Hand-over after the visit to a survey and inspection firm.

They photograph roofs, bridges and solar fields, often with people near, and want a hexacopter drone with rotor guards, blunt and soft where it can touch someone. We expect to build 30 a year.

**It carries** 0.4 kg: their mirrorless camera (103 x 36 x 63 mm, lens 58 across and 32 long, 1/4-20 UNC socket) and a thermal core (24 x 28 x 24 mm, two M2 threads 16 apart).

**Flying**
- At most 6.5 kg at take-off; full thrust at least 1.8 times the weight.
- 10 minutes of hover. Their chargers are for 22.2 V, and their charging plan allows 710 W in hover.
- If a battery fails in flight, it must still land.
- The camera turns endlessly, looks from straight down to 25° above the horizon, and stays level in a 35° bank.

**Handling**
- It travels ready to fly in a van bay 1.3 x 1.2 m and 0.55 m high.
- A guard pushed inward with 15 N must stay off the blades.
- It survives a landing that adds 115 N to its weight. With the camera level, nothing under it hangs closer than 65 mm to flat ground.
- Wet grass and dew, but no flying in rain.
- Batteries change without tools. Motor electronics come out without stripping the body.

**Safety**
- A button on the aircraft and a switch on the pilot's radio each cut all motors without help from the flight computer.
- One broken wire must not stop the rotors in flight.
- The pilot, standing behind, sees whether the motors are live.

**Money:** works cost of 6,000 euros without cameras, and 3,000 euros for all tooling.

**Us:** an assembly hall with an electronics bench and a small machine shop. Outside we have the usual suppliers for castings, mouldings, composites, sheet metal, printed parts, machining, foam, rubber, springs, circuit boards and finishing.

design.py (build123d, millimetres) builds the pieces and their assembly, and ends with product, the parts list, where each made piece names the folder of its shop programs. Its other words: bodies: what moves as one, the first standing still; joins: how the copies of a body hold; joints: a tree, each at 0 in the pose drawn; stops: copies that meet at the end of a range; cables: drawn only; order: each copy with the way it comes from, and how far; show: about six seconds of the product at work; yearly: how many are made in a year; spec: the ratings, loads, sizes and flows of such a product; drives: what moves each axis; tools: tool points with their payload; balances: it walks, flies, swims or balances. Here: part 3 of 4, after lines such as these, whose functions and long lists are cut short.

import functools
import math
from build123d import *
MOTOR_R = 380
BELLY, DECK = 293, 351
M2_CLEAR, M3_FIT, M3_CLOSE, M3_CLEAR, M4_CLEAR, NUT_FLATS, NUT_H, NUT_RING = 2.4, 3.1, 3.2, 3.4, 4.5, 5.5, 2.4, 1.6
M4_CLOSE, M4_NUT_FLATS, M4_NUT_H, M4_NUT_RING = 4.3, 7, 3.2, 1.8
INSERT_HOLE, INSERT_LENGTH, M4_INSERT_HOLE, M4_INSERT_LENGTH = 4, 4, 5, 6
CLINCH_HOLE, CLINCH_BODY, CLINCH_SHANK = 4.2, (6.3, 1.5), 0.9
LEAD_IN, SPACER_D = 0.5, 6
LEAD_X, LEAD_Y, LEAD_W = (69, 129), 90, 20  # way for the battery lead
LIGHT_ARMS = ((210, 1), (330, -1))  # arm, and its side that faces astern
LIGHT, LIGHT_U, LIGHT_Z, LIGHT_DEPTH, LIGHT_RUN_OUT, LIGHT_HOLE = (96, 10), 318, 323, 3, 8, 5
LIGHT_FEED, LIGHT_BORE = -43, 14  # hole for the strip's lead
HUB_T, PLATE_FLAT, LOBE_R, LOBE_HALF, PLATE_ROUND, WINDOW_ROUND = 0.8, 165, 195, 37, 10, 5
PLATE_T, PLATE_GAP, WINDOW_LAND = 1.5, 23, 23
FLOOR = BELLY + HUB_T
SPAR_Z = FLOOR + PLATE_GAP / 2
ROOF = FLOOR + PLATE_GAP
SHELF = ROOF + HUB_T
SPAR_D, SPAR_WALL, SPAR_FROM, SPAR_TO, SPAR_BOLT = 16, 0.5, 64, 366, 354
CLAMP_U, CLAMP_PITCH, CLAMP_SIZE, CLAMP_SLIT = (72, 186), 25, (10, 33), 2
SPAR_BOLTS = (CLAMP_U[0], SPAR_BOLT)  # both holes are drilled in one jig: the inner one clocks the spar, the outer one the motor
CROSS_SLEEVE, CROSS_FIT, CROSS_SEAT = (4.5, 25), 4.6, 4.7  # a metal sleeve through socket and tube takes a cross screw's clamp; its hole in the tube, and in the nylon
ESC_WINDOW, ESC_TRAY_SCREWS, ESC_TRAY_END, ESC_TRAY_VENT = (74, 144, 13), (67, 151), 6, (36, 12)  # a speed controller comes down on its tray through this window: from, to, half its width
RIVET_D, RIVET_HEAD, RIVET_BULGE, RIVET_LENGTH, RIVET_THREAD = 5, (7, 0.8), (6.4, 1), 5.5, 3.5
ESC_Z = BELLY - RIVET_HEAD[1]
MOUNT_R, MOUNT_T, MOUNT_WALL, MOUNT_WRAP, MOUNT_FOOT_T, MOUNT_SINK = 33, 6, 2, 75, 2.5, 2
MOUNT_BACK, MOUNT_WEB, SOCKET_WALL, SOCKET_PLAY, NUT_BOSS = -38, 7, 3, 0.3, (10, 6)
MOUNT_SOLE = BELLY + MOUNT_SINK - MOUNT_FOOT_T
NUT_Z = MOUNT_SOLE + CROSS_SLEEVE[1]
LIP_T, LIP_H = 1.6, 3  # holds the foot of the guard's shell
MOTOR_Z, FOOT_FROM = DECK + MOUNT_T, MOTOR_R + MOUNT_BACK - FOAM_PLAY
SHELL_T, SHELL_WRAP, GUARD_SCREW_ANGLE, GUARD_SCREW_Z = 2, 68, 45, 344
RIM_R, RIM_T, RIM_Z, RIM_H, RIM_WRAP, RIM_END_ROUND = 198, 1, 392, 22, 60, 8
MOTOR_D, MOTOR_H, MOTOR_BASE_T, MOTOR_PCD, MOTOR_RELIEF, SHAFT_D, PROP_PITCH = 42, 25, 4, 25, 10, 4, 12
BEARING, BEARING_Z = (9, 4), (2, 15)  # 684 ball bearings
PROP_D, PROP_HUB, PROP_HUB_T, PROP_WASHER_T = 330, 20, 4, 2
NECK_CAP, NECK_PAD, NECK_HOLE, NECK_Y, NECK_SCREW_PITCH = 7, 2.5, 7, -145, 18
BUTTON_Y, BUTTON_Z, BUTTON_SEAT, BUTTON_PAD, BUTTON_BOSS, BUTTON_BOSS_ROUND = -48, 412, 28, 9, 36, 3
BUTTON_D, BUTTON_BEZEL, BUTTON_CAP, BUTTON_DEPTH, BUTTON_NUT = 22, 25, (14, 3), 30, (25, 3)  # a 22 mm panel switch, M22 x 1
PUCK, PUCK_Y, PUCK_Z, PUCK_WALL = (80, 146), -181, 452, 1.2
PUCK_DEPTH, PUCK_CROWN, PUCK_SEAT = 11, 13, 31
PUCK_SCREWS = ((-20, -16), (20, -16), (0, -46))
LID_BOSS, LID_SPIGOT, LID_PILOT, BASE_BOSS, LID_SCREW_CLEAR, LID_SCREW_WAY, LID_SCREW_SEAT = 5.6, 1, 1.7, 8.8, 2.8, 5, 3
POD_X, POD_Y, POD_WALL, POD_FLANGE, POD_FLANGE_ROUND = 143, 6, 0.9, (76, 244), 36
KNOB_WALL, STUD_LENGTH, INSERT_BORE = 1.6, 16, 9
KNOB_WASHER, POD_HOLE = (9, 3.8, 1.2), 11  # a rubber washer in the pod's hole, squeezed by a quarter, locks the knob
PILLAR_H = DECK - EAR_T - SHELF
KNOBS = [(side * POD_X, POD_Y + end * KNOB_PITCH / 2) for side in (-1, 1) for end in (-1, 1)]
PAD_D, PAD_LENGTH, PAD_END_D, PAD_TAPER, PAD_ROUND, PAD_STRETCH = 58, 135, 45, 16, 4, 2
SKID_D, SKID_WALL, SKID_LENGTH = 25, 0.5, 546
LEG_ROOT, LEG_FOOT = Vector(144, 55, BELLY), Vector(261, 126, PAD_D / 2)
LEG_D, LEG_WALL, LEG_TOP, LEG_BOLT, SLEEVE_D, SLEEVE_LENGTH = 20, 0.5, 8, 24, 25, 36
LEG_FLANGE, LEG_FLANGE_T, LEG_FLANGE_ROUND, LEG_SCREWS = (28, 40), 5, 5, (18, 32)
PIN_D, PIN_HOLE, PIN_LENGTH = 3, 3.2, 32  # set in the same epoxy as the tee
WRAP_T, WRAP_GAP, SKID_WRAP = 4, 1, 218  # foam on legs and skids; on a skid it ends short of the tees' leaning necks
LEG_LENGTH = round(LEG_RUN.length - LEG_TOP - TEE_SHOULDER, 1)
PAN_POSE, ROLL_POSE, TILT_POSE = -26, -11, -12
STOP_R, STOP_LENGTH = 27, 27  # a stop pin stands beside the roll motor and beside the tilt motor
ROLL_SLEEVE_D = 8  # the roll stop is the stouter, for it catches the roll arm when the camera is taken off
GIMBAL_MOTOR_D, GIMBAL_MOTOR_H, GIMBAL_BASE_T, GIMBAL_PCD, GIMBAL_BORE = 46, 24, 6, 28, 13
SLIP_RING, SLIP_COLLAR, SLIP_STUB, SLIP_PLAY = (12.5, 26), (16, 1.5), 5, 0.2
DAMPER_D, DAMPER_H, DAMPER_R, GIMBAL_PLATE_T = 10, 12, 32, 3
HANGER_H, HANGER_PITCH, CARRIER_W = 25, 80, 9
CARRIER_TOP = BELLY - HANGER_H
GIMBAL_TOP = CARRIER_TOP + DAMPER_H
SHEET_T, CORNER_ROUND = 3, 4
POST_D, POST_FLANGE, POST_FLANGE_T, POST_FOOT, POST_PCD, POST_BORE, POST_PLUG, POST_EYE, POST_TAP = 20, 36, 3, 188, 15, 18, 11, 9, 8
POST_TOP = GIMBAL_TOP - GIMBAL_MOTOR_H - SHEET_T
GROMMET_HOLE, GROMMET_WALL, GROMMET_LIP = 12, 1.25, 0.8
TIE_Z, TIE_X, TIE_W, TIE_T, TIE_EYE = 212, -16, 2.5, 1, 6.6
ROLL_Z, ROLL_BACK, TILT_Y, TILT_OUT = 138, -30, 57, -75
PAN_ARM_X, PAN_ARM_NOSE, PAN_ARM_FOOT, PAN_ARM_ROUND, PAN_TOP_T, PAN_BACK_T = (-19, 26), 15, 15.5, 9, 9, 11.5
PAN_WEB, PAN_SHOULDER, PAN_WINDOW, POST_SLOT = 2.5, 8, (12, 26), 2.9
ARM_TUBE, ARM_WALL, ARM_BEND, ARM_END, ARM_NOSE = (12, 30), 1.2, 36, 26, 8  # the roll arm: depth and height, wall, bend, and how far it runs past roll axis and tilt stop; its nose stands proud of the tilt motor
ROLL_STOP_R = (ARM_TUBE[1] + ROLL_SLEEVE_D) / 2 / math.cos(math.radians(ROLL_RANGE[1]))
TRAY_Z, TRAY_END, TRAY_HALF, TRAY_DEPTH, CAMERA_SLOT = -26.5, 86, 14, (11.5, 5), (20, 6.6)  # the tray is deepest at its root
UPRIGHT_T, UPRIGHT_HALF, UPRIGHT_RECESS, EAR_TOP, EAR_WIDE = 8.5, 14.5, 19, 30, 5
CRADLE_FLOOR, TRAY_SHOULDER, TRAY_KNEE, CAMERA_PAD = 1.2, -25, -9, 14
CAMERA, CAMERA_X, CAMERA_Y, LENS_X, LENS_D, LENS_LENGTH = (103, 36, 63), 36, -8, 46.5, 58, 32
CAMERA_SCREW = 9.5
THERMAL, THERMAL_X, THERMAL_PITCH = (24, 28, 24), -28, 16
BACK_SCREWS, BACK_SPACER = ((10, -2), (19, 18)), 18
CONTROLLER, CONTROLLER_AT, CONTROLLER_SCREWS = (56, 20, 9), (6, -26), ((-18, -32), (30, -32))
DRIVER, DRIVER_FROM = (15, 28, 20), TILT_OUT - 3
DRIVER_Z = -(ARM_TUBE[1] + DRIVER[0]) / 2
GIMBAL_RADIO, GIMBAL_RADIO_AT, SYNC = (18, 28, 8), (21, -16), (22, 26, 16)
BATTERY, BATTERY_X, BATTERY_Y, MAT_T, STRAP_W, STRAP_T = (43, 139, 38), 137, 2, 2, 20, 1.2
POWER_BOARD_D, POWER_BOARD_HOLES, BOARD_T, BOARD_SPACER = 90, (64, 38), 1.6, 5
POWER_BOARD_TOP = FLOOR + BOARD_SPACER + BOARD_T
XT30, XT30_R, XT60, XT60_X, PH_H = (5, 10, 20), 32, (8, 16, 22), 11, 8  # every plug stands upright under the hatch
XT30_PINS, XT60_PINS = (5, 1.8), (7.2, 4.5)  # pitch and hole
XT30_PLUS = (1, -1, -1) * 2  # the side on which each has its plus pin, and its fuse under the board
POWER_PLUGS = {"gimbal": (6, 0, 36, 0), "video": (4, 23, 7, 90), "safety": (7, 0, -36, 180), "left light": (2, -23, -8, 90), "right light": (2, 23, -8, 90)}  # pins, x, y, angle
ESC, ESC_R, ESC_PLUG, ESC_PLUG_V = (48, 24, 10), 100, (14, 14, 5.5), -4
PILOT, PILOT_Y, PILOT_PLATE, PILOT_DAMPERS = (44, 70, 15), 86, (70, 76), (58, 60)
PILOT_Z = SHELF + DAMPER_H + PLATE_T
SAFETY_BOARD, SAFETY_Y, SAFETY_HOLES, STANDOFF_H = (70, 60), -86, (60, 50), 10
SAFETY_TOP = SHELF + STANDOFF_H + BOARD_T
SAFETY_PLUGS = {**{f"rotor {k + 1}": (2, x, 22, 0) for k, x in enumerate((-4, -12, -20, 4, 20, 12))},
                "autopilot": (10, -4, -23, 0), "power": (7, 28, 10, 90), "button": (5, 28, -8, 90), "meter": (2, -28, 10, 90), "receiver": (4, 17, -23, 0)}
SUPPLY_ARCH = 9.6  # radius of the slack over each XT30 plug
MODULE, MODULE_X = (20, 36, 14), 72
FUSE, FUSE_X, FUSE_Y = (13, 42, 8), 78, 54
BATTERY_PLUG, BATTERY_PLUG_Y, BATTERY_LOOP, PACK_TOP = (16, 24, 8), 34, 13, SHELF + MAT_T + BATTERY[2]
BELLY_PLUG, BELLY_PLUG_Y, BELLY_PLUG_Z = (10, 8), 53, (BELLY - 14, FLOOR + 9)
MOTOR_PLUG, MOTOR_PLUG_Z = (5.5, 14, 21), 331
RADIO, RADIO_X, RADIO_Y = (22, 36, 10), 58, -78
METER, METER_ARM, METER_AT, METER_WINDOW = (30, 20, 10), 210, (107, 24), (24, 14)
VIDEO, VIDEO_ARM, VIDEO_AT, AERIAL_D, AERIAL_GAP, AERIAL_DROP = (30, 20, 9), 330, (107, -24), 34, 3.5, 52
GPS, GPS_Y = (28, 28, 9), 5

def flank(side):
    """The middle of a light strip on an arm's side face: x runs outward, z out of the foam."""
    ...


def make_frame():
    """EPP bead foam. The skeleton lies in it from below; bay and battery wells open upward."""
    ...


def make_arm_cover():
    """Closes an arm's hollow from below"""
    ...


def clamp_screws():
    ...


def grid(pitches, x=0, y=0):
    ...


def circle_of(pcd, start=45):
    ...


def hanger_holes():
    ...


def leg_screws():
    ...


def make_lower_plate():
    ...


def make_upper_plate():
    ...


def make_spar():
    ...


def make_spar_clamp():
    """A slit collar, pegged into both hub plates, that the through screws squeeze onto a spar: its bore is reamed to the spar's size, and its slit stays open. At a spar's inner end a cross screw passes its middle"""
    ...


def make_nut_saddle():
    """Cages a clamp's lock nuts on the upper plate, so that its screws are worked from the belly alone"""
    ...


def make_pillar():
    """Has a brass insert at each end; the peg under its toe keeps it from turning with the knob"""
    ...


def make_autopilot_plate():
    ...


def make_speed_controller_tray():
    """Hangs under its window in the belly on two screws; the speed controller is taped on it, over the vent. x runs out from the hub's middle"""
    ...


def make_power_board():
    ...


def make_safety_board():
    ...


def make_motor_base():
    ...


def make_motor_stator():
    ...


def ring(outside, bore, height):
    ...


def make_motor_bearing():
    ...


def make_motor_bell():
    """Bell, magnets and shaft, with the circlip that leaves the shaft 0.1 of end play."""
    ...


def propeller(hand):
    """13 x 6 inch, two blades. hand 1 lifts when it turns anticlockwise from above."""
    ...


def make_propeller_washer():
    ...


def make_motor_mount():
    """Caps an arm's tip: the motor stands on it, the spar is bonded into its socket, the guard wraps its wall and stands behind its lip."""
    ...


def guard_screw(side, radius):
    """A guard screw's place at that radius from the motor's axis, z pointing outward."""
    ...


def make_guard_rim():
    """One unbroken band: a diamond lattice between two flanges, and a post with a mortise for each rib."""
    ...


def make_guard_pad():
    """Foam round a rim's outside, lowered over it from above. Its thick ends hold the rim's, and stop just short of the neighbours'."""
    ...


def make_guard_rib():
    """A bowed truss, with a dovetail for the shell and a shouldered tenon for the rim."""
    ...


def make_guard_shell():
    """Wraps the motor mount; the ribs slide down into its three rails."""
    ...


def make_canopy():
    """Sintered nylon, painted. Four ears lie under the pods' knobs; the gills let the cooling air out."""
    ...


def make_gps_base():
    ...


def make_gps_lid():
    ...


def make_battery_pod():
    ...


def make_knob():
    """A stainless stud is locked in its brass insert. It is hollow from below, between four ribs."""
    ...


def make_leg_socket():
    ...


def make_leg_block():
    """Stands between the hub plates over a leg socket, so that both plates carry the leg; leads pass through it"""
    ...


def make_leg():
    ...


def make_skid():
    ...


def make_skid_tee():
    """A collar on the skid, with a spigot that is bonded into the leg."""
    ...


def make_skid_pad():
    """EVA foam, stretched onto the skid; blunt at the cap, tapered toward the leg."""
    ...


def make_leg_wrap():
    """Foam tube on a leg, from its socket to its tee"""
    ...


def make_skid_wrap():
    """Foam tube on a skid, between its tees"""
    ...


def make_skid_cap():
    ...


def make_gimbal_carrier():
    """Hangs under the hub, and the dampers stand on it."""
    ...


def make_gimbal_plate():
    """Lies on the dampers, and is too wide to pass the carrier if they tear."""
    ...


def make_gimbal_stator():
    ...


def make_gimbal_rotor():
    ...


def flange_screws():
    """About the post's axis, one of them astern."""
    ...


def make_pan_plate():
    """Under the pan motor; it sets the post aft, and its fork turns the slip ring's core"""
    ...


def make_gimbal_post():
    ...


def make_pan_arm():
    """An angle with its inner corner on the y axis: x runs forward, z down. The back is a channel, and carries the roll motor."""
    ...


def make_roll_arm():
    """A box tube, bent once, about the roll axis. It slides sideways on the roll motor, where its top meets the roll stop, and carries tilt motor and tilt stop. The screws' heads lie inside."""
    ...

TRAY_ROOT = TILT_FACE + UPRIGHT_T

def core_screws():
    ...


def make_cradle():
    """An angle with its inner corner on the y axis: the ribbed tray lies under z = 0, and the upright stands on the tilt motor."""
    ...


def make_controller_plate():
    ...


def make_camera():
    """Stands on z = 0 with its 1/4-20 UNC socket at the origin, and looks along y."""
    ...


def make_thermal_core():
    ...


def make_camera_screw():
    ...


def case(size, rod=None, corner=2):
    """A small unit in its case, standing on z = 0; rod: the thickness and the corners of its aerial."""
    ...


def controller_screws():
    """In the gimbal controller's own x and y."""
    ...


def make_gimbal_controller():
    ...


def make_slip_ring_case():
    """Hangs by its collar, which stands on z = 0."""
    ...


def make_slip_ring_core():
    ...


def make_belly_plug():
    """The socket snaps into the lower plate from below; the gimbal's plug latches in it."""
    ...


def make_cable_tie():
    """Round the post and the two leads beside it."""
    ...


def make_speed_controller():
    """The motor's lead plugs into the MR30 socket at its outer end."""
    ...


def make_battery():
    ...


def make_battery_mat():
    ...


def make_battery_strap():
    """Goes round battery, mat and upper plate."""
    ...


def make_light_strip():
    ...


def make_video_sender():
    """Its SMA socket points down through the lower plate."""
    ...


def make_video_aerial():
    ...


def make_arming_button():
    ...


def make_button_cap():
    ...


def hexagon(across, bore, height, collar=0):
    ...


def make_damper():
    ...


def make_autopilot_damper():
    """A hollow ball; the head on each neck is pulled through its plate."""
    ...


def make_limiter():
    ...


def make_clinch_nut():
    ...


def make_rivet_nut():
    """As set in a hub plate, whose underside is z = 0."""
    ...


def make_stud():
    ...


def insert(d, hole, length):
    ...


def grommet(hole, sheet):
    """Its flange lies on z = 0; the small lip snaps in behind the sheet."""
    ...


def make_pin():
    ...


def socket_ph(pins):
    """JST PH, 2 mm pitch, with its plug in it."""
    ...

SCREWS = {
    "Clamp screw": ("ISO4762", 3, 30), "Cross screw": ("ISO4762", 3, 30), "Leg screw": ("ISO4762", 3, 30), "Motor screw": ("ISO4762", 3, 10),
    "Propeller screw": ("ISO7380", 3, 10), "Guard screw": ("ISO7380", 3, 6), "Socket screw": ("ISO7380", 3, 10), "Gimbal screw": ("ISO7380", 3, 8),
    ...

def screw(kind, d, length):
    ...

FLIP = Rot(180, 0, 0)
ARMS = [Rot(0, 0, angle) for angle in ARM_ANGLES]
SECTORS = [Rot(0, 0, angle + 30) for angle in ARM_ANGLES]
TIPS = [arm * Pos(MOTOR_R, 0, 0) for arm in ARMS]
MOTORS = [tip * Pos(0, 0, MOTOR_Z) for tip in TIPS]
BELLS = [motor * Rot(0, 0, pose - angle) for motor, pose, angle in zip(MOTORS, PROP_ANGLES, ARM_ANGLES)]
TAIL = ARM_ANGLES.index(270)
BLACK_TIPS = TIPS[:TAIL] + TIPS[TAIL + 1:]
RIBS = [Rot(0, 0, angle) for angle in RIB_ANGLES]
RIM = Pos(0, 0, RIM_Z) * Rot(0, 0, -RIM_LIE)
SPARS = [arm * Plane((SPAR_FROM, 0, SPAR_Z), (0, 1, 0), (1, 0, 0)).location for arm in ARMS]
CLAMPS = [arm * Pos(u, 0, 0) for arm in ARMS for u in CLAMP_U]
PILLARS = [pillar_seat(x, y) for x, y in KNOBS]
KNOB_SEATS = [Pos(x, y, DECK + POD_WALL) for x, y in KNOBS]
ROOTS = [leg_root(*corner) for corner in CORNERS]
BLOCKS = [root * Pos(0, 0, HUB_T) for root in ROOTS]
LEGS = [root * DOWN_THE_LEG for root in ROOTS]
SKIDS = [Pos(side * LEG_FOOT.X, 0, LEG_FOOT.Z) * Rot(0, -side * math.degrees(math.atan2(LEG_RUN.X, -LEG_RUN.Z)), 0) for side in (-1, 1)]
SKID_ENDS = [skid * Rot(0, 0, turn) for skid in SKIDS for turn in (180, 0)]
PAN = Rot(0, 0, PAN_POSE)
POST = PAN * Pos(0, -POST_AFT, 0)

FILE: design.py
ROLL_AXIS = POST * Pos(0, 0, ROLL_Z)
ROLL = ROLL_AXIS * Rot(0, ROLL_POSE, 0)
TILT_AXIS = ROLL * Pos(0, TILT_Y, 0)
TILT = TILT_AXIS * Rot(TILT_POSE, 0, 0)
ON_PAN, ON_ROLL, ON_TILT = Pos(0, 0, GIMBAL_TOP - GIMBAL_MOTOR_H), Pos(0, ROLL_BACK, 0) * Rot(-90, 0, 0), Pos(TILT_OUT, 0, 0) * Rot(0, 90, 0)
GIMBAL_STATORS = [PAN * ON_PAN, ROLL_AXIS * ON_ROLL, TILT_AXIS * ON_TILT]  # the pan motor hangs by its rotor, so that its lead turns with the gimbal
GIMBAL_ROTORS = [ON_PAN, ROLL * ON_ROLL, TILT * ON_TILT]
GROMMETS = [GIMBAL_STATORS[2] * Pos(0, 0, -ARM_TUBE[0]) * FLIP, GIMBAL_ROTORS[2] * Pos(0, 0, GIMBAL_MOTOR_H + UPRIGHT_T)]
ROLL_STOP, TILT_STOP = ROLL_AXIS * Pos(0, 0, ROLL_STOP_R) * ON_ROLL, TILT_AXIS * Pos(0, STOP_R, 0) * ON_TILT
CAMERA_SEAT = TILT * Pos(LENS_X, CAMERA_Y, TRAY_Z)
BACK_Y = ROLL_BACK - BACK_SPACER
PUCK_SEAM = Pos(0, PUCK_Y, PUCK_Z)
VIDEO_SEAT = Rot(0, 0, VIDEO_ARM) * Pos(*VIDEO_AT, FLOOR)
METER_SEAT = Rot(0, 0, METER_ARM) * Pos(*METER_AT, FLOOR)
LIGHTS = [Rot(0, 0, angle) * flank(side).location * Pos(0, 0, -LIGHT_DEPTH) for angle, side in LIGHT_ARMS]
GIMBAL_DAMPERS = [Pos(p.X, p.Y, CARRIER_TOP) for p in circle_of(2 * DAMPER_R, 0)]
HANGERS = [Pos(p.X, p.Y, CARRIER_TOP) for p in hanger_holes()]
SLIP_TOP = GIMBAL_TOP + GIMBAL_PLATE_T + SLIP_COLLAR[1]
PILOT_FEET = [Pos(p.X, p.Y, SHELF) for p in grid(PILOT_DAMPERS, y=PILOT_Y)]
STANDOFFS = [Pos(p.X, p.Y, SHELF) for p in grid(SAFETY_HOLES, y=SAFETY_Y)]
PLUGS = [(pins, Pos(x, y, POWER_BOARD_TOP) * Rot(0, 0, turn)) for pins, x, y, turn in POWER_PLUGS.values()]
PLUGS += [(pins, Pos(x, SAFETY_Y + y, SAFETY_TOP) * Rot(0, 0, turn)) for pins, x, y, turn in SAFETY_PLUGS.values()]
LEG_BOLTS = [leg * Pos(0, 0, LEG_BOLT) * Rot(90, 0, 0) for leg in LEGS]
BACK_BOLTS, CONTROLLER_BOLTS = [[ROLL_AXIS * Pos(x, BACK_Y, z) * Rot(90, 0, 0) for x, z in holes] for holes in (BACK_SCREWS, CONTROLLER_SCREWS)]
RIVET_NUTS = [sector * Pos(radius, 0, BELLY) for sector in SECTORS for radius in ESC_TRAY_SCREWS]
LIMITERS = [tip * Pos(p.X, p.Y, DECK) for tip in TIPS for p in circle_of(MOTOR_PCD)]


def on_stator(k, through):
    """The four screws of a gimbal motor's base, through a wall so thick."""
    return [GIMBAL_STATORS[k] * Pos(0, 0, -through) * FLIP * Pos(p) for p in circle_of(GIMBAL_PCD)]


def on_rotor(k, through):
    return [GIMBAL_ROTORS[k] * Pos(p.X, p.Y, GIMBAL_MOTOR_H + through) for p in circle_of(GIMBAL_PCD)]


SCREW_PLACES = {
    "Clamp screw": [Pos(p.X, p.Y, BELLY) * FLIP for p in clamp_screws()],
    "Cross screw": [arm * Pos(u, 0, z) * FLIP for u, z in ((SPAR_BOLT, MOUNT_SOLE), (SPAR_BOLTS[0], BELLY)) for arm in ARMS],
    "Leg screw": [bolt * Pos(0, 0, CROSS_SLEEVE[1] / 2) for bolt in LEG_BOLTS],
    "Motor screw": [limiter * FLIP for limiter in LIMITERS],
    "Propeller screw": [bell * Pos(side * PROP_PITCH / 2, 0, MOTOR_H + PROP_HUB_T + PROP_WASHER_T) for bell in BELLS for side in (-1, 1)],
    "Guard screw": [tip * guard_screw(side, MOUNT_R + SHELL_T + 0.5) for tip in TIPS for side in (-1, 1)],
    "Socket screw": [Pos(p.X, p.Y, BELLY - LEG_FLANGE_T) * FLIP for p in leg_screws()],
    "Gimbal screw": on_stator(0, SHEET_T) + on_rotor(0, GIMBAL_PLATE_T) + on_stator(1, PAN_WEB) + [POST * Pos(p.X, p.Y, POST_TOP - POST_FLANGE_T) * FLIP for p in flange_screws()],
    "Arm screw": on_rotor(1, ARM_WALL) + on_stator(2, ARM_WALL),
    "Cradle screw": on_rotor(2, UPRIGHT_T),
    "Tray screw": [nut * Pos(0, 0, -RIVET_HEAD[1] - HUB_T) * FLIP for nut in RIVET_NUTS],
    "Hub screw": [at * Pos(0, 0, -HUB_T) * FLIP for at in STANDOFFS],
    "Hanger screw": [at * Pos(0, 0, HANGER_H + HUB_T) for at in HANGERS] + [at * Pos(0, 0, -GIMBAL_PLATE_T) * FLIP for at in HANGERS],
    "Damper screw": [at * Pos(0, 0, -GIMBAL_PLATE_T) * FLIP for at in GIMBAL_DAMPERS] + [at * Pos(0, 0, DAMPER_H + GIMBAL_PLATE_T) for at in GIMBAL_DAMPERS],
    "Standoff screw": [at * Pos(0, 0, STANDOFF_H + BOARD_T) for at in STANDOFFS],
    "Board screw": [Pos(p.X, p.Y, POWER_BOARD_TOP) for p in grid(POWER_BOARD_HOLES)],
    "Plate screw": [bolt * Pos(0, 0, PLATE_T) for bolt in BACK_BOLTS],
    "Controller screw": [bolt * Pos(0, 0, PLATE_T) for bolt in CONTROLLER_BOLTS],
    "Stop screw": [TILT_STOP * Pos(0, 0, STOP_LENGTH)],
    "Roll stop screw": [ROLL_STOP * Pos(0, 0, STOP_LENGTH)],
    "Pillar screw": [Pos(x, y, ROOF) * FLIP for x, y in KNOBS],
    "Post screw": [POST * Pos(p.X, p.Y, POST_FOOT - PAN_TOP_T) * FLIP for p in circle_of(POST_PCD)],
    "Core screw": [TILT * Pos(TRAY_ROOT + x, y, TRAY_Z - CRADLE_FLOOR) * FLIP for x, y in core_screws()],
    "Neck screw": [Pos(0, NECK_Y + end * NECK_SCREW_PITCH / 2, PUCK_Z - PUCK_DEPTH + NECK_PAD) for end in (-1, 1)],
    "Lid screw": [PUCK_SEAM * Pos(x, y, -LID_SCREW_SEAT) * FLIP for x, y in PUCK_SCREWS],
}
LOCK_NUTS = ([clamp * Pos(0, side * CLAMP_PITCH / 2, SHELF) for clamp in CLAMPS for side in (-1, 1)] + [bolt * Pos(0, 0, -CROSS_SLEEVE[1] / 2) * FLIP for bolt in LEG_BOLTS]
             + [TILT_STOP * Pos(0, 0, -ARM_WALL) * FLIP] + [arm * Pos(SPAR_BOLT, 0, NUT_Z) * Rot(0, 0, 90) for arm in ARMS]
             + [Pos(p.X, p.Y, BELLY) * FLIP for p in grid(POWER_BOARD_HOLES)] + [clamp * Pos(0, 0, SHELF) for clamp in CLAMPS[::2]])
INSERTS = [tip * guard_screw(side, MOUNT_R - 0.1) for tip in TIPS for side in (-1, 1)] + [block * Pos(p) * FLIP for block in BLOCKS for p in grid(LEG_SCREWS)]
LARGE_INSERTS = [pillar * end for pillar in PILLARS for end in (FLIP, Pos(0, 0, PILLAR_H))] + [seat * FLIP for seat in KNOB_SEATS]
MOTOR_PLUG_U = MOTOR_R + MOUNT_BACK - MOTOR_PLUG[0] / 2


def copies(piece, places):
    return [place * piece for place in places]


def screws(name):
    return copies(screw(*SCREWS[name]), SCREW_PLACES[name])


if __name__ == "__main__":
    on_prop_seat = Pos(0, 0, MOTOR_H)
    assembly = Compound(children=[
        Location() * make_frame(),  # Frame-1
        *copies(make_arm_cover(), [arm * Pos(0, 0, BELLY) for arm in ARMS]),  # Arm cover
        Pos(0, 0, BELLY) * make_lower_plate(),  # Lower plate-1
        Pos(0, 0, ROOF) * make_upper_plate(),  # Upper plate-1
        *copies(make_spar(), SPARS),  # Spar
        *copies(make_spar_clamp(), [clamp * Pos(0, 0, SPAR_Z) for clamp in CLAMPS]),  # Spar clamp
        *copies(make_nut_saddle(), [clamp * Pos(0, 0, SHELF) for clamp in CLAMPS]),  # Nut saddle
        *copies(make_pillar(), PILLARS),  # Pillar
        *copies(make_motor_mount(), TIPS),  # Motor mount
        *copies(make_limiter(), LIMITERS),  # Limiter
        *copies(make_guard_shell(), BLACK_TIPS),  # Guard shell
        *copies(make_guard_rib(), [tip * rib for tip in BLACK_TIPS for rib in RIBS]),  # Guard rib
        *copies(make_guard_rim(), [tip * RIM for tip in BLACK_TIPS]),  # Guard rim
        TIPS[TAIL] * make_guard_shell(),  # Tail guard shell-1

        *copies(make_guard_rib(), [TIPS[TAIL] * rib for rib in RIBS]),  # Tail guard rib
        TIPS[TAIL] * RIM * make_guard_rim(),  # Tail guard rim-1
        *copies(make_guard_pad(), [tip * Pos(0, 0, RIM_Z) for tip in BLACK_TIPS]),  # Guard pad
        TIPS[TAIL] * Pos(0, 0, RIM_Z) * make_guard_pad(),  # Tail guard pad-1
        *copies(make_motor_base(), MOTORS),  # Motor base
        *copies(make_motor_stator(), MOTORS),  # Motor stator
        *copies(make_motor_bearing(), [motor * Pos(0, 0, z) for motor in MOTORS for z in BEARING_Z]),  # Motor bearing
        *copies(make_motor_bell(), BELLS),  # Motor bell
        *copies(case(MOTOR_PLUG, corner=1), [arm * Pos(MOTOR_PLUG_U, 0, MOTOR_PLUG_Z) for arm in ARMS]),  # Motor plug
        *copies(propeller(-1), [bell * on_prop_seat for bell in BELLS[0::2]]),  # Clockwise propeller
        *copies(propeller(1), [bell * on_prop_seat for bell in BELLS[1::2]]),  # Anticlockwise propeller
        *copies(make_propeller_washer(), [bell * on_prop_seat * Pos(0, 0, PROP_HUB_T) for bell in BELLS]),  # Propeller washer
        *copies(make_light_strip(), LIGHTS),  # Light strip
        Location() * make_canopy(),  # Canopy-1
        PUCK_SEAM * make_gps_base(),  # GPS base-1
        PUCK_SEAM * make_gps_lid(),  # GPS lid-1
        PUCK_SEAM * Pos(0, GPS_Y, PUCK_WALL - PUCK_DEPTH) * case(GPS),  # GPS module-1
        Pos(0, BUTTON_Y, BUTTON_Z) * make_arming_button(),  # Arming button-1
        Pos(0, BUTTON_Y, BUTTON_Z) * make_button_cap(),  # Button cap-1
        Pos(0, BUTTON_Y, BUTTON_Z - BUTTON_PAD - BUTTON_NUT[1]) * hexagon(BUTTON_NUT[0], BUTTON_D, BUTTON_NUT[1]),  # Button nut-1
        *copies(make_battery_pod(), [Pos(side * POD_X, POD_Y, DECK) for side in (-1, 1)]),  # Battery pod
        *copies(make_knob(), KNOB_SEATS),  # Knob
        *copies(make_stud(), [seat * Pos(0, 0, M4_INSERT_LENGTH - STUD_LENGTH) * FLIP for seat in KNOB_SEATS]),  # Knob stud
        *copies(ring(*KNOB_WASHER), [Pos(x, y, DECK) for x, y in KNOBS]),  # Knob washer
        *copies(make_leg_block(), BLOCKS),  # Leg block
        *copies(make_leg_socket(), ROOTS),  # Leg socket
        *copies(make_leg(), [leg * Pos(0, 0, LEG_TOP) for leg in LEGS]),  # Leg
        *copies(ring(CROSS_SLEEVE[0], M3_CLOSE, CROSS_SLEEVE[1]), [at * FLIP for at in SCREW_PLACES["Cross screw"][:len(ARMS)] + SCREW_PLACES["Leg screw"]]),  # Cross sleeve
        *copies(make_skid_tee(), [end * Pos(0, LEG_FOOT.Y, 0) for end in SKID_ENDS]),  # Skid tee
        *copies(make_skid(), [skid * Plane((0, -SKID_LENGTH / 2, 0), (0, 0, 1), (0, 1, 0)).location for skid in SKIDS]),  # Skid
        *copies(make_pin(), [end * Pos(-PIN_LENGTH / 2, LEG_FOOT.Y, 0) * Rot(0, 90, 0) for end in SKID_ENDS]),  # Skid pin
        *copies(make_skid_pad(), [end * Pos(0, SKID_LENGTH / 2, 0) * Rot(90, 0, 0) for end in SKID_ENDS]),  # Skid pad
        *copies(make_leg_wrap(), [leg * Pos(0, 0, SLEEVE_LENGTH + WRAP_GAP) for leg in LEGS]),  # Leg wrap
        *copies(make_skid_wrap(), [skid * Plane((0, -SKID_WRAP / 2, 0), (0, 0, 1), (0, 1, 0)).location for skid in SKIDS]),  # Skid wrap
        *copies(make_skid_cap(), [end * Pos(0, SKID_LENGTH / 2, 0) * Rot(-90, 0, 0) for end in SKID_ENDS]),  # Skid cap
        *copies(hexagon(NUT_FLATS, 3, HANGER_H), HANGERS),  # Hanger
        Pos(0, 0, CARRIER_TOP - GIMBAL_PLATE_T) * make_gimbal_carrier(),  # Gimbal carrier-1
        *copies(make_damper(), GIMBAL_DAMPERS),  # Damper
        Pos(0, 0, GIMBAL_TOP) * make_gimbal_plate(),  # Gimbal plate-1
        *copies(make_gimbal_stator(), GIMBAL_STATORS),  # Gimbal stator
        *copies(make_gimbal_rotor(), GIMBAL_ROTORS),  # Gimbal rotor
        Pos(0, 0, GIMBAL_TOP + GIMBAL_PLATE_T) * make_slip_ring_case(),  # Slip ring case-1
        PAN * Pos(0, 0, POST_TOP) * make_slip_ring_core(),  # Slip ring core-1
        PAN * Pos(0, 0, POST_TOP) * make_pan_plate(),  # Pan plate-1
        *copies(make_clinch_nut(), [POST * Pos(p.X, p.Y, POST_TOP + SHEET_T) for p in flange_screws()]),  # Clinch nut
        POST * Pos(0, 0, POST_FOOT) * make_gimbal_post(),  # Gimbal post-1
        POST * Pos(0, 0, TIE_Z) * make_cable_tie(),  # Cable tie-1
        POST * Plane((0, ROLL_BACK, POST_FOOT - PAN_TOP_T), (0, 1, 0), (0, 0, -1)).location * make_pan_arm(),  # Pan arm-1
        ROLL * make_roll_arm(),  # Roll arm-1
        TILT * Pos(TRAY_ROOT, 0, TRAY_Z) * make_cradle(),  # Cradle-1
        *copies(grommet(GROMMET_HOLE, CRADLE_FLOOR), GROMMETS),  # Grommet
        TILT_STOP * ring(SPACER_D, M3_CLOSE, STOP_LENGTH),  # Stop sleeve-1
        ROLL_STOP * ring(ROLL_SLEEVE_D, M4_CLOSE, STOP_LENGTH),  # Roll stop sleeve-1
        Pos(0, BELLY_PLUG_Y, BELLY) * make_belly_plug(),  # Gimbal plug-1
        ROLL_AXIS * Pos(0, BACK_Y, 0) * Rot(90, 0, 0) * make_controller_plate(),  # Controller plate-1
        *copies(ring(CLINCH_HOLE, 3, BACK_SPACER), [bolt * Pos(0, 0, -BACK_SPACER) for bolt in BACK_BOLTS]),  # Plate spacer
        ROLL_AXIS * Pos(CONTROLLER_AT[0], BACK_Y, CONTROLLER_AT[1]) * Rot(-90, 0, 0) * make_gimbal_controller(),  # Gimbal controller-1
        TILT_AXIS * Pos(DRIVER_FROM, 0, DRIVER_Z) * Rot(0, -90, 0) * case(DRIVER),  # Tilt driver-1
        POST * Pos(*GIMBAL_RADIO_AT, POST_FOOT) * case(GIMBAL_RADIO, (5, (-4, 10, 6), (11, 10, 50), (27, 10, 26))),  # Gimbal receiver-1
        CAMERA_SEAT * make_camera(),  # Camera-1
        CAMERA_SEAT * Pos(0, 0, -TRAY_DEPTH[1]) * FLIP * make_camera_screw(),  # Camera screw-1
        TILT * Pos(THERMAL_X, 0, TRAY_Z) * make_thermal_core(),  # Thermal core-1
        TILT * Pos(THERMAL_X, 0, TRAY_Z + THERMAL[2]) * case(SYNC, (2.5, (-7, -8, 12), (-7, -8, 39))),  # Sensor unit-1
        Pos(0, 0, FLOOR + BOARD_SPACER) * make_power_board(),  # Power board-1
        *copies(ring(SPACER_D, M3_CLOSE, BOARD_SPACER), [Pos(p.X, p.Y, FLOOR) for p in grid(POWER_BOARD_HOLES)]),  # Board spacer
        *copies(case(XT60), [Pos(side * XT60_X, 0, POWER_BOARD_TOP) for side in (-1, 1)]),  # Battery socket
        *copies(case(XT30, corner=1), [sector * Pos(XT30_R, 0, POWER_BOARD_TOP) for sector in SECTORS]),  # Rotor socket
        *copies(socket_ph(2), [at for pins, at in PLUGS if pins == 2]),  # Two-pin socket
        *copies(socket_ph(4), [at for pins, at in PLUGS if pins == 4]),  # Four-pin socket
        *copies(socket_ph(5), [at for pins, at in PLUGS if pins == 5]),  # Five-pin socket
        *copies(socket_ph(6), [at for pins, at in PLUGS if pins == 6]),  # Six-pin socket
        *copies(socket_ph(7), [at for pins, at in PLUGS if pins == 7]),  # Seven-pin socket
        *copies(socket_ph(10), [at for pins, at in PLUGS if pins == 10]),  # Ten-pin socket
        *copies(make_rivet_nut(), RIVET_NUTS),  # Rivet nut
        *copies(make_speed_controller_tray(), [sector * Pos(0, 0, ESC_Z - HUB_T) for sector in SECTORS]),  # Speed controller tray
        *copies(make_speed_controller(), [sector * Pos(ESC_R, 0, ESC_Z) for sector in SECTORS]),  # Speed controller
        VIDEO_SEAT * make_video_sender(),  # Video sender-1
        VIDEO_SEAT * Pos(0, 0, -AERIAL_GAP) * make_video_aerial(),  # Video aerial-1
        *copies(make_autopilot_damper(), PILOT_FEET),  # Autopilot damper
        Pos(0, PILOT_Y, PILOT_Z - PLATE_T) * make_autopilot_plate(),  # Autopilot plate-1
        Pos(0, PILOT_Y, PILOT_Z) * case(PILOT, corner=4),  # Autopilot-1
        *copies(hexagon(NUT_FLATS, 3, STANDOFF_H), STANDOFFS),  # Standoff
        Pos(0, SAFETY_Y, SAFETY_TOP - BOARD_T) * make_safety_board(),  # Safety board-1
        *copies(case(MODULE), [Pos(side * MODULE_X, 0, SHELF) for side in (-1, 1)]),  # Power module
        *copies(case(FUSE), [Pos(side * FUSE_X, FUSE_Y, SHELF) for side in (-1, 1)]),  # Battery fuse
        *copies(case(BATTERY_PLUG, corner=1), [Pos(side * BATTERY_X, BATTERY_PLUG_Y, PACK_TOP) for side in (-1, 1)]),  # Battery plug
        Pos(RADIO_X, RADIO_Y, SHELF) * case(RADIO, (2, (4, 12, 8), (4, 12, 44))),  # Receiver-1
        Pos(-RADIO_X, RADIO_Y, SHELF) * case(RADIO, (6, (-4, 12, 8), (-4, 12, 44))),  # Telemetry radio-1
        METER_SEAT * case(METER),  # Hour meter-1
        *copies(make_battery_mat(), [Pos(side * BATTERY_X, BATTERY_Y, SHELF) for side in (-1, 1)]),  # Battery mat
        *copies(make_battery(), [Pos(side * BATTERY_X, BATTERY_Y, SHELF + MAT_T) for side in (-1, 1)]),  # Battery
        *copies(make_battery_strap(), [Pos(side * BATTERY_X, 0, SHELF) for side in (-1, 1)]),  # Battery strap
        *copies(hexagon(NUT_FLATS, 3, NUT_H, NUT_RING), LOCK_NUTS),  # Lock nut
        ROLL_STOP * Pos(0, 0, -PAN_WEB) * FLIP * hexagon(M4_NUT_FLATS, 4, M4_NUT_H, M4_NUT_RING),  # Roll stop nut-1
        *copies(insert(3, INSERT_HOLE, INSERT_LENGTH), INSERTS),  # Insert
        *copies(insert(4, M4_INSERT_HOLE, M4_INSERT_LENGTH), LARGE_INSERTS),  # Large insert
        *screws("Clamp screw"),  # Clamp screw
        *screws("Cross screw"),  # Cross screw
        *screws("Leg screw"),  # Leg screw
        *screws("Motor screw"),  # Motor screw
        *screws("Propeller screw"),  # Propeller screw
        *screws("Guard screw"),  # Guard screw
        *screws("Socket screw"),  # Socket screw
        *screws("Gimbal screw"),  # Gimbal screw
        *screws("Hub screw"),  # Hub screw
        *screws("Damper screw"),  # Damper screw
        *screws("Standoff screw"),  # Standoff screw
        *screws("Board screw"),  # Board screw
        *screws("Plate screw"),  # Plate screw
        *screws("Controller screw"),  # Controller screw
        *screws("Hanger screw"),  # Hanger screw
        *screws("Stop screw"),  # Stop screw
        *screws("Roll stop screw"),  # Roll stop screw
        *screws("Tray screw"),  # Tray screw
        *screws("Arm screw"),  # Arm screw
        *screws("Cradle screw"),  # Cradle screw
        *screws("Pillar screw"),  # Pillar screw
        *screws("Post screw"),  # Post screw
        *screws("Core screw"),  # Core screw
        *screws("Neck screw"),  # Neck screw
        *screws("Lid screw"),  # Lid screw
    ])


# ---------------------------------------------------------------- the product


def names(piece, *numbers):
    return [f"{piece}-{n}" for n in numbers]


def run(piece, first, count):
    return names(piece, *range(first, first + count))


def spot(place, *point):
    return [round(v, 3) for v in (place * Pos(*point)).position]


def way(place, *direction):
    return [round(v, 5) for v in (place * Pos(*direction)).position - place.position]


def put(what, side=(0, 0, 1), travel=60):
    return {"put": [what] if isinstance(what, str) else what, "from": list(side), "travel": travel}


def drive_in(name, first=1, count=None):
    """Steps for those screws, each along its own axis."""
    places, steps = SCREW_PLACES[name], {}
    for n in range(first, first + (count or len(places))):
        steps.setdefault(tuple(round(v, 4) + 0.0 for v in way(places[n - 1], 0, 0, 1)), []).append(f"{name}-{n}")
    return [put(some, side, SCREWS[name][2] + 3) for side, some in steps.items()]


def group(name, steps, side=(0, 0, 1), travel=80):
    return [{"group": name, "steps": steps}, put("@" + name, side, travel)]


def cable(d, finish, *legs, loose=False):
    """A cable round corners, bent at a little over three diameters, or as widely as it can if loose. A leg: body, place, then corners in that place's coordinates."""
    corners = [(body, Vector(spot(place, *p))) for body, place, *points in legs for p in points]
    runs = [b[1] - a[1] for a, b in zip(corners, corners[1:])]
    through = [(*corners[0], runs[0])]
    for (body, at), before, after in zip(corners[1:], runs, runs[1:]):
        reach = max(3.15 * d * math.tan(math.radians(before.get_angle(after)) / 2), 0.45 * min(before.length, after.length) if loose else 0)
        through += [(body, at - before.normalized() * reach, before), (body, at + after.normalized() * reach, after)] if reach > 0.3 else [(body, at, after)]
    through.append((*corners[-1], runs[-1]))
    return {"d": d, "finish": finish, "through": [[body, [round(v, 2) for v in at], [round(v, 4) for v in head.normalized()]] for body, at, head in through]}


def over(start, end, height):
    """The leg of a lead from one upright plug to another."""
    return ("frame", Location(), start, (*start[:2], height), (*end[:2], height), end)


def twin(d, aside, *legs):
    """A red and a black wire, that far to each side of one way."""
    return [cable(d, finish, *[(body, Pos(Vector(aside) * side) * place, *points) for body, place, *points in legs]) for side, finish in ((1, "red rubber"), (-1, "black rubber"))]


def power_plug(name):
    return (*POWER_PLUGS[name][1:3], POWER_BOARD_TOP + PH_H)


def safety_plug(name):
    return (SAFETY_PLUGS[name][1], SAFETY_Y + SAFETY_PLUGS[name][2], SAFETY_TOP + PH_H)


def pilot_plug(x, y):
    return (x, PILOT_Y + y, PILOT_Z + PILOT[2])


def rotor_leads(k):
    """Supply, throttle signal and the three phases of one rotor."""
    arm, sector, near, far, mid = ARMS[k], SECTORS[k], ESC_R - ESC[0] / 2, ESC_R + ESC[0] / 2 + ESC_PLUG[0], ESC_Z + ESC[2] / 2
    plug, top, rim, level = safety_plug(f"rotor {k + 1}"), POWER_BOARD_TOP + XT30[2], XT30_R + 2 * SUPPLY_ARCH, DECK + 2.5 * k + 6.5
    return [
        # The supply arches over from its plug and goes down between the board's edge and the hatch's; the phases have a bow of slack in the arm's hollow.
        *twin(3, way(sector, 0, XT30_PLUS[k] * XT30_PINS[0] / 2, 0), ("frame", sector, (XT30_R, 0, top), (XT30_R, 0, top + SUPPLY_ARCH + 4), (rim, 0, top + SUPPLY_ARCH + 4), (rim, 0, mid + 6), (near, 0, mid + 3))),
        cable(2, "white plastic", ("frame", sector, (near, 9, mid + 2), (46, 12, mid + 6), (46, 12, level)), ("frame", Location(), (*plug[:2], level), plug)),
        cable(4.5, "black rubber", ("frame", sector, (far, ESC_PLUG_V, mid), (far + 9, ESC_PLUG_V, mid + 1)),
              ("frame", arm, (172, 47, mid + 6), (214, 22, SPAR_Z + 3), (250, 50, ROOF - 2), (296, 0, ROOF), (MOTOR_PLUG_U, 0, ROOF), (MOTOR_PLUG_U, 0, MOTOR_PLUG_Z))),
        *[cable(2.3, "black rubber", ("frame", arm, (MOTOR_PLUG_U, v, MOTOR_PLUG_Z + MOTOR_PLUG[2]), (MOTOR_PLUG_U, v, MOTOR_Z + 3), (MOTOR_R - MOTOR_D / 2 - 3, v, MOTOR_Z + 3))) for v in (-2.5, 0, 2.5)],
    ]


def battery_leads(side):
    """From a battery's rear end over its back to the plug, on through fuse and power module to the power board; and the module's lead to the autopilot."""
    top, pins, half, rear = PACK_TOP + BATTERY_PLUG[2] / 2, XT60_PINS[0] / 2, BATTERY_PLUG[1] / 2, BATTERY_Y - BATTERY[1] / 2
    plus, minus, low = BATTERY_X + pins, BATTERY_X - pins, SHELF + FUSE[2] / 2
    def at(*corners):
        return ("frame", Location(), *[(side * x, y, z) for x, y, z in corners])
    def onward(x, z, end):
        return at((x, BATTERY_PLUG_Y + half, top), (x, LEAD_Y, top), (x, LEAD_Y, z), (FUSE_X, LEAD_Y, z), (FUSE_X, end, z))
    return [
        *twin(4, (side * pins, 0, 0), at(*[(BATTERY_X, y, z) for y, z in ((rear, top - 2 * BATTERY_LOOP), (rear - BATTERY_LOOP, top - 2 * BATTERY_LOOP), (rear - BATTERY_LOOP, top), (BATTERY_PLUG_Y - half, top))])),
        cable(4, "red rubber", onward(plus, low, FUSE_Y + FUSE[1] / 2)),
        cable(4, "red rubber", at((FUSE_X, FUSE_Y - FUSE[1] / 2, low), (FUSE_X, MODULE[1] / 2, low))),
        cable(4, "black rubber", onward(minus, low + 2 * pins, MODULE[1] / 2)),
        *twin(4, (0, side * pins, 0), over((side * (MODULE_X - 4), 0, SHELF + MODULE[2]), (side * XT60_X, 0, POWER_BOARD_TOP + XT60[2]), DECK + 2)),
        cable(2.5, "black rubber", over((side * (MODULE_X + 3), 12, SHELF + MODULE[2]), pilot_plug(side * 14, -20), DECK + 14)),
    ]


def light_leads(name, strip, angle, side):
    plug = power_plug(name)
    return twin(1.3, way(Rot(0, 0, angle), 0, 0.7, 0.7), ("frame", Location(), plug, (*plug[:2], ROOF - 3)), ("frame", Rot(0, 0, angle), (60, -side * 23, ROOF - 4), (90, -side * 22, ROOF - 6), (200, -side * 22, ROOF - 7), (232, -side * 8, LIGHT_Z)),
                ("frame", strip, (LIGHT_FEED, 0, -LIGHT_BORE - 24), (LIGHT_FEED, 0, 0)))


def tapped(d, pitch, starts, depth, male=False):
    return [{"male": male, "d": d, "pitch": pitch, "from": [round(v, 3) for v in Vector(p)], "to": [round(v, 3) for v in Vector(p) + Vector(0, 0, depth)]} for p in starts]


def made(folder, material, finish, **more):
    return {"folder": folder, "material": material, "finish": finish, **more}


def bought(name, finish, grams, **more):
    return {"bought": name, "finish": finish, "grams": grams, **more}


ORANGE, BLACK, CARBON = "#f4561c plastic", "#17181b plastic", "#1c1e23 plastic"
MOTOR = "brushless outrunner motor 3510, 400 rpm/V, 22.2 V, 350 W"
GIMBAL_MOTOR = "direct-drive gimbal motor 46 x 24 with hollow shaft and magnetic encoder, 22.2 V, 8 W"
SLIP = "capsule slip ring 12.5 x 26, 6 ways of 2 A"
BUTTON = "push button switch 22 mm, latching, sealed to IP67, gold changeover contact, 24 V 2 A, with its nut"
SIX, FOUR = range(1, 7), range(1, 5)
PROPELLERS = [f"{('Clockwise', 'Anticlockwise')[k % 2]} propeller-{k // 2 + 1}" for k in range(6)]
GUARDS = [(f"{kind} shell-{n + 1}", run(f"{kind} rib", 3 * n + 1, 3), f"{kind} rim-{n + 1}")
          for k in range(6) for kind, n in [("Tail guard", 0) if k == TAIL else ("Guard", k - (k > TAIL))]]
SOCKET_KINDS = {2: "Two-pin socket", 4: "Four-pin socket", 5: "Five-pin socket", 6: "Six-pin socket", 7: "Seven-pin socket", 10: "Ten-pin socket"}
SOCKETS = [f"{SOCKET_KINDS[pins]}-{[other for other, _ in PLUGS[:k + 1]].count(pins)}" for k, (pins, _) in enumerate(PLUGS)]
POWER_SOCKETS = run("Battery socket", 1, 2) + run("Rotor socket", 1, 6) + SOCKETS[:len(POWER_PLUGS)]
SAFETY_SOCKETS = SOCKETS[len(POWER_PLUGS):]
SHELF_UNITS = [unit for piece in ("Power module", "Battery fuse", "Battery mat") for unit in run(piece, 1, 2)] + ["Receiver-1", "Telemetry radio-1"]
BELOW = (0, 0, -1)
CONTROLLER_Y = BACK_Y + CONTROLLER[2] / 2
CONTROLLER_TOP, CONTROLLER_FOOT = CONTROLLER_AT[1] + CONTROLLER[1] / 2, CONTROLLER_AT[1] - CONTROLLER[1] / 2
DRIVER_X, DRIVER_END = DRIVER_FROM - DRIVER[2] / 2, DRIVER_FROM - DRIVER[2] + 2
MID_SPAN = TIPS[0] * Rot(0, 0, RIM_WRAP / 2)

hub_steps = [
    {"put": ["Lower plate-1"]},
    put(run("Rivet nut", 1, 12), BELOW, 10), put("Gimbal plug-1", BELOW, 15), put(run("Hanger", 1, 4), BELOW), *drive_in("Hanger screw", 1, 4),
    *[step for k in FOUR for step in group(f"leg block {k}", [{"put": [f"Leg block-{k}"]}, put(run("Insert", 9 + 4 * k, 4), BELOW, 10)])],
    put(run("Leg socket", 1, 4), BELOW), *drive_in("Socket screw"),
    put(["Video sender-1", "Hour meter-1"]), put(run("Spar clamp", 1, 12)),
    *group("upper plate", [
        {"put": ["Upper plate-1"]},
        *[step for k in FOUR for step in group(f"pillar {k}", [{"put": [f"Pillar-{k}"]}, put(f"Large insert-{2 * k - 1}", BELOW, 10), put(f"Large insert-{2 * k}", travel=10)])],
        put(run("Autopilot damper", 1, 4) + run("Standoff", 1, 4), travel=10), *drive_in("Pillar screw"), *drive_in("Hub screw"),
        {"put": run("Battery strap", 1, 2), "in_place": "threaded"}]),
    *[step for n in range(1, 13) for step in group(f"saddle {n}", [{"put": [f"Nut saddle-{n}"]}, put(run("Lock nut", 2 * n - 1, 2) + run("Lock nut", 40 + n // 2, n % 2), BELOW, 6)], travel=10)],
    *[put(f"Spar-{k}", way(arm, 1, 0, 0), 150) for k, arm in zip(SIX, ARMS)], *drive_in("Cross screw", 7, 6), *drive_in("Clamp screw"),
    put("Autopilot plate-1"), put("Autopilot-1"),
    *group("safety board", [{"put": ["Safety board-1"]}, put(SAFETY_SOCKETS)]), *drive_in("Standoff screw"),
    put(SHELF_UNITS),
    put("Frame-1", travel=120), put(run("Arm cover", 1, 6), BELOW, 20),
    *[put(f"Light strip-{k + 1}", way(strip, 0, 0, 1), 15) for k, strip in enumerate(LIGHTS)],
    # The power board and the speed controllers go into the finished hub, by the ways on which they come out for repair.
    put(run("Board spacer", 1, 4)), *group("power board", [{"put": ["Power board-1"]}, put(POWER_SOCKETS)]), *drive_in("Board screw"), put(run("Lock nut", 36, 4), BELOW, 10),
    *[step for k in SIX for step in group(f"tray {k}", [{"put": [f"Speed controller tray-{k}"]}, put(f"Speed controller-{k}")], BELOW, 20)], *drive_in("Tray screw"),
]
# A socket's sleeve and cross screw go in while its epoxy is still wet.
rotor_steps = [step for k, tip in zip(SIX, TIPS) for step in [
    *group(f"arm tip {k}", [{"put": [f"Motor mount-{k}"]}, *[put(f"Insert-{n}", way(INSERTS[n - 1], 0, 0, 1), 10) for n in (2 * k - 1, 2 * k)], put(f"Lock nut-{29 + k}", way(tip, 0, 1, 0), 14),
                            put(run("Limiter", 4 * k - 3, 4), BELOW, 8),
                            put([f"Motor base-{k}", f"Motor stator-{k}", *run("Motor bearing", 2 * k - 1, 2), f"Motor bell-{k}"]), *drive_in("Motor screw", 4 * k - 3, 4),
                            put(f"Motor plug-{k}", way(tip, -1, 0, 0), 10)], way(tip, 1, 0, 0)),
    put(f"Cross sleeve-{k}", BELOW, 30), *drive_in("Cross screw", k, 1)]]
gear_steps = [
    *[step for k, leg, bolt in zip(FOUR, LEGS, LEG_BOLTS) for step in [
        put(f"Leg-{k}", way(leg, 0, 0, 1), 40), put(f"Cross sleeve-{6 + k}", way(bolt, 0, 0, 1), 30),
        *drive_in("Leg screw", k, 1), put(f"Lock nut-{24 + k}", way(bolt, 0, 0, -1), 8), put(f"Leg wrap-{k}", way(leg, 0, 0, 1), LEG_LENGTH),
        put(f"Skid tee-{k}", way(leg, 0, 0, 1), 40)]],
    # A skid's wrap is held between the tees, and the skid pushed through all three.
    put(run("Skid wrap", 1, 2), BELOW, 40), put(run("Skid", 1, 2), (0, 1, 0), SKID_LENGTH),
    *[step for k, end in zip(FOUR, SKID_ENDS) for step in [put(f"Skid pin-{k}", way(end, 1, 0, 0), 40), put(f"Skid pad-{k}", way(end, 0, 1, 0), PAD_LENGTH + 10), put(f"Skid cap-{k}", way(end, 0, 1, 0), 25)]],
]
# The gimbal is built, balanced and tried on the bench. Four screws and one plug fit it to the aircraft.
gimbal_steps = [*group("gimbal", [
    {"put": ["Gimbal stator-1", "Gimbal rotor-1"]}, put("Gimbal plate-1"), *drive_in("Gimbal screw", 5, 4), put(["Slip ring case-1", "Slip ring core-1"], travel=35),
    put(run("Damper", 1, 4), BELOW), *drive_in("Damper screw", 5, 4), put("Gimbal carrier-1", BELOW), *drive_in("Damper screw", 1, 4),
    *group("pan plate", [{"put": ["Pan plate-1"]}, put(run("Clinch nut", 1, 3), travel=5)], BELOW, 20), *drive_in("Gimbal screw", 1, 4),
    put("Gimbal post-1", BELOW), *drive_in("Gimbal screw", 13, 3), {"put": ["Cable tie-1"], "in_place": "tied"},
    *group("pan arm", [{"put": ["Pan arm-1"]}, put(run("Plate spacer", 1, 2), way(PAN, 0, 1, 0), 20)], BELOW), *drive_in("Post screw"),
    put(["Gimbal stator-2", "Gimbal rotor-2"], way(PAN, 0, 1, 0)), *drive_in("Gimbal screw", 9, 4), put("Roll arm-1", way(PAN, 0, 1, 0), 30), *drive_in("Arm screw", 1, 4),
    put(["Gimbal stator-3", "Gimbal rotor-3"], way(ROLL, 1, 0, 0), 30), *drive_in("Arm screw", 5, 4), put("Tilt driver-1", way(ROLL, 0, 0, -1), 20),
    put("Roll stop sleeve-1", way(ROLL_STOP, 0, 0, 1), 30), *drive_in("Roll stop screw"), put("Roll stop nut-1", way(ROLL_STOP, 0, 0, -1), 15),
    put("Stop sleeve-1", way(TILT_STOP, 0, 0, 1), 30), *drive_in("Stop screw"), put("Lock nut-29", way(TILT_STOP, 0, 0, -1), 15),
    put("Cradle-1", way(ROLL, 1, 0, 0), 20), *drive_in("Cradle screw"),
    *[put(f"Grommet-{k}", way(at, 0, 0, 1), 6) for k, at in enumerate(GROMMETS, 1)],
    put("Thermal core-1", way(TILT, 0, 1, 0), 50), *drive_in("Core screw"), put("Sensor unit-1", way(TILT, 0, 0, 1), 20),
    put("Camera-1", way(TILT, 0, 1, 0), 50), put("Camera screw-1", way(TILT, 0, 0, -1), 12),
    *group("controller", [{"put": ["Controller plate-1"]}, put("Gimbal controller-1", way(PAN, 0, 1, 0), 20), *drive_in("Controller screw")], way(PAN, 0, -1, 0), 30),
    *drive_in("Plate screw"), put("Gimbal receiver-1", way(PAN, 1, 0, 0), 30)], BELOW, 40),
    *drive_in("Hanger screw", 5, 4), put("Video aerial-1", BELOW, 12),
]

last_steps = [
    *[step for k, tip, (shell, ribs, rim) in zip(SIX, TIPS, GUARDS) for step in [
        {"group": f"guard {k}", "steps": [{"put": [rim]}, *[put(rib, way(tip * turn, -1, 0, 0), 8) for rib, turn in zip(ribs, RIBS)], put(shell, BELOW), put(rim.replace("rim", "pad"), travel=30)]},
        {"put": [f"@guard {k}"], "path": [[0, 0, LIP_H + 1], way(tip, 40, 0, 0)]}, *drive_in("Guard screw", 2 * k - 1, 2)]],
    put(run("Battery", 1, 2)), put(run("Battery plug", 1, 2), travel=20),
    *group("canopy", [{"put": ["Canopy-1"]}, put(["Arming button-1", "Button cap-1"], travel=30), put("Button nut-1", BELOW, 20), put("GPS base-1"), *drive_in("Neck screw"),
                      put("GPS module-1"), put("GPS lid-1"), *drive_in("Lid screw")]),
    put(run("Battery pod", 1, 2)),
    *[step for k in FOUR for step in group(f"knob {k}", [{"put": [f"Knob-{k}"]}, *[put(piece, BELOW, 15) for piece in (f"Large insert-{8 + k}", f"Knob stud-{k}", f"Knob washer-{k}")]], travel=15)],
    put(PROPELLERS), put(run("Propeller washer", 1, 6)), *drive_in("Propeller screw"),
]

product = {
    "name": "Camera hexacopter with basket rotor guards",
    "yearly": 30,
    "pieces": {
        "Frame": made("frame", "foam", "#2e2f31 foam"),
        "Arm cover": made("arm_cover", "foam", "#2e2f31 foam"),
        "Lower plate": made("lower_plate", "aluminium 7075-T6", "black paint"),
        "Upper plate": made("upper_plate", "aluminium 7075-T6", "black paint"),
        "Speed controller tray": made("speed_controller_tray", "aluminium 7075-T6", "black paint"),
        "Autopilot plate": made("autopilot_plate", "phenolic laminate", CARBON),
        "Gimbal plate": made("gimbal_plate", "phenolic laminate", CARBON),
        "Gimbal carrier": made("gimbal_carrier", "phenolic laminate", CARBON),
        "Controller plate": made("controller_plate", "phenolic laminate", "#3d3d3b plastic"),
        "Spar": made("spar", "aluminium 7075-T6", "black paint"),
        "Leg": made("leg", "aluminium 7075-T6", "black paint"),
        "Skid": made("skid", "aluminium 7075-T6", "black paint"),
        "Spar clamp": made("spar_clamp", "PA12", ORANGE),
        "Nut saddle": made("nut_saddle", "PA12", BLACK),
        "Leg block": made("leg_block", "PA12", BLACK),
        "Motor mount": made("motor_mount", "PA12", ORANGE),
        **{f"{kind} {piece}": made(f"guard_{piece}", "PA12", colour) for kind, colour in (("Guard", BLACK), ("Tail guard", ORANGE)) for piece in ("shell", "rib", "rim")},
        "Guard pad": made("guard_pad", "foam", "#2e2f31 foam"),
        "Tail guard pad": made("guard_pad", "foam", "#f4561c foam"),
        "Canopy": made("canopy", "PA12", "#f4561c paint"),
        "GPS base": made("gps_base", "PA12", "#f4561c paint"),
        "GPS lid": made("gps_lid", "PA12", "#f4561c paint"),
        "Leg socket": made("leg_socket", "PA12", BLACK),
        "Skid tee": made("skid_tee", "PA12", ORANGE),
        "Skid cap": made("skid_cap", "PA12", ORANGE),
        "Skid pad": made("skid_pad", "foam", "#222428 foam"),
        "Leg wrap": made("leg_wrap", "foam", "#222428 foam"),
        "Skid wrap": made("skid_wrap", "foam", "#222428 foam"),
        "Battery pod": made("battery_pod", "ABS", "#23262e plastic"),
        "Knob": made("knob", "PA12", ORANGE),
        "Pillar": made("pillar", "PA12", BLACK),
        "Propeller washer": made("propeller_washer", "aluminium 5052-H32", "aluminium"),
        "Gimbal post": made("gimbal_post", "aluminium 6061-T6", "black paint"),
        "Pan plate": made("pan_plate", "aluminium 5052-H32", "black paint"),
        "Pan arm": made("pan_arm", "aluminium 6061-T6", "black paint"),
        "Roll arm": made("roll_arm", "aluminium 6061-T6", "black paint"),
        "Cradle": made("cradle", "aluminium 6061-T6", "black paint"),
        "Power board": made("power_board", "FR4", "green"),
        "Safety board": made("safety_board", "FR4", "green"),
        "Motor base": bought(MOTOR, "#55585e paint", 14, threads=tapped(3, 0.5, circle_of(MOTOR_PCD), MOTOR_BASE_T)),
        "Motor stator": bought(MOTOR, "copper", 46),
        "Motor bearing": bought(MOTOR, "steel", 1),
        "Motor bell": bought(MOTOR, "#26282c paint", 35, threads=tapped(3, 0.5, [(side * PROP_PITCH / 2, 0, MOTOR_H) for side in (-1, 1)], -5.4)),
        "Clockwise propeller": bought("carbon propeller 13 x 6 inch, clockwise", CARBON, 18),
        "Anticlockwise propeller": bought("carbon propeller 13 x 6 inch, anticlockwise", CARBON, 18),
        "Speed controller": bought("brushless speed controller 40 A, 25 V, with leads, plugs and MR30 socket", "#2b3f8f plastic", 26),
        "Gimbal stator": bought(GIMBAL_MOTOR, "gold", 64, threads=tapped(3, 0.5, circle_of(GIMBAL_PCD), GIMBAL_BASE_T)),
        "Gimbal rotor": bought(GIMBAL_MOTOR, "black paint", 46, threads=tapped(3, 0.5, [p + Vector(0, 0, GIMBAL_MOTOR_H) for p in circle_of(GIMBAL_PCD)], -GIMBAL_BASE_T)),
        "Slip ring case": bought(SLIP, BLACK, 7),
        "Slip ring core": bought(SLIP, BLACK, 2),
        "Gimbal plug": bought("latching panel connector, 6 poles of 5 A, with its plug", BLACK, 3),
        "Gimbal controller": bought("three-axis gimbal controller 26 V 3 A", BLACK, 14, threads=tapped(3, 0.5, controller_screws(), 6)),
        "Tilt driver": bought("gimbal motor driver and signal hub 26 V 2 A", BLACK, 8),
        "Sensor unit": bought("inertial sensor and camera trigger unit 5 V", BLACK, 8),
        "Gimbal receiver": bought("2.4 GHz receiver with folding aerial, 5 V", BLACK, 12),
        "Camera": bought("mirrorless camera with 20 mm lens", BLACK, 330, threads=tapped(6.35, 1.27, [(0, 0, 0)], 7)),
        "Thermal core": bought("thermal camera core 640 x 512, 5 V", BLACK, 30, threads=tapped(2, 0.4, [(0, side * THERMAL_PITCH / 2, 0) for side in (-1, 1)], 5)),
        "Camera screw": bought("camera thumb screw 1/4-20 UNC", "blackened steel", 7, threads=tapped(6.35, 1.27, [(0, 0, 0)], -CAMERA_SCREW, male=True)),
        "Damper": bought("anti-vibration mount 10 x 12, M3 female at both ends", "black rubber", 2, threads=tapped(3, 0.5, [(0, 0, 0), (0, 0, DAMPER_H - 5)], 5)),
        "Autopilot damper": bought("hollow silicone damping ball 10 x 12, push-in, 0.45 N/mm", "#4f7fd0 rubber", 0.5, material="silicone"),
        "Battery": bought("lithium polymer battery 6S 22.2 V 3.5 Ah 25C with protection, thermistor and XT60 plug", "#2a62b8 plastic", 480),
        "Battery mat": bought("self-adhesive non-slip foam mat, 2 thick", "black foam", 1.5, material="foam"),
        "Battery strap": bought("hook-and-loop strap 20 mm", "black fabric", 4, material="fabric", flexible=True),
        "Power module": bought("power module 60 A with current sensor, 5 V 3 A regulator and XT60 plugs", BLACK, 22),
        "Autopilot": bought("autopilot with gyros, accelerometers and barometer, 5 V", "#d8d8d4 plastic", 35),
        "GPS module": bought("GPS receiver with patch aerial and compass, 5 V", "#c9b79a plastic", 16),
        "Receiver": bought("2.4 GHz receiver, 5 V", BLACK, 10),
        "Telemetry radio": bought("868 MHz telemetry radio with aerial, 5 V", "#d8d8d4 plastic", 18),
        "Hour meter": bought("LCD hour meter, 5 V", "#8d958b plastic", 8),
        "Video sender": bought("5.8 GHz video transmitter, 12 V 2 W, SMA", "aluminium", 10, threads=tapped(6.35, 0.7, [(0, 0, -9)], 7, male=True)),
        "Video aerial": bought("5.8 GHz mushroom aerial, SMA", BLACK, 10, threads=tapped(6.35, 0.7, [(0, 0, 0)], -6)),
        "Light strip": bought("LED strip, six amber lamps, 12 V 1 W", "#e8a040 plastic", 3),
        "Button cap": bought(BUTTON, "stainless steel", 1),
        "Arming button": bought(BUTTON, "#26282c paint", 14, threads=tapped(BUTTON_D, 1, [(0, 0, 0)], -16, male=True)),
        "Button nut": bought(BUTTON, "steel", 3, threads=tapped(BUTTON_D, 1, [(0, 0, 0)], BUTTON_NUT[1])),
        "Battery socket": bought("XT60 board connector 60 A, with its plug", "yellow plastic", 7),
        "Battery plug": bought("XT60 connector 60 A, with its plug", "yellow plastic", 7),
        "Battery fuse": bought("MIDI fuse 60 A 32 V, sleeved, with its lugs", "red plastic", 9),
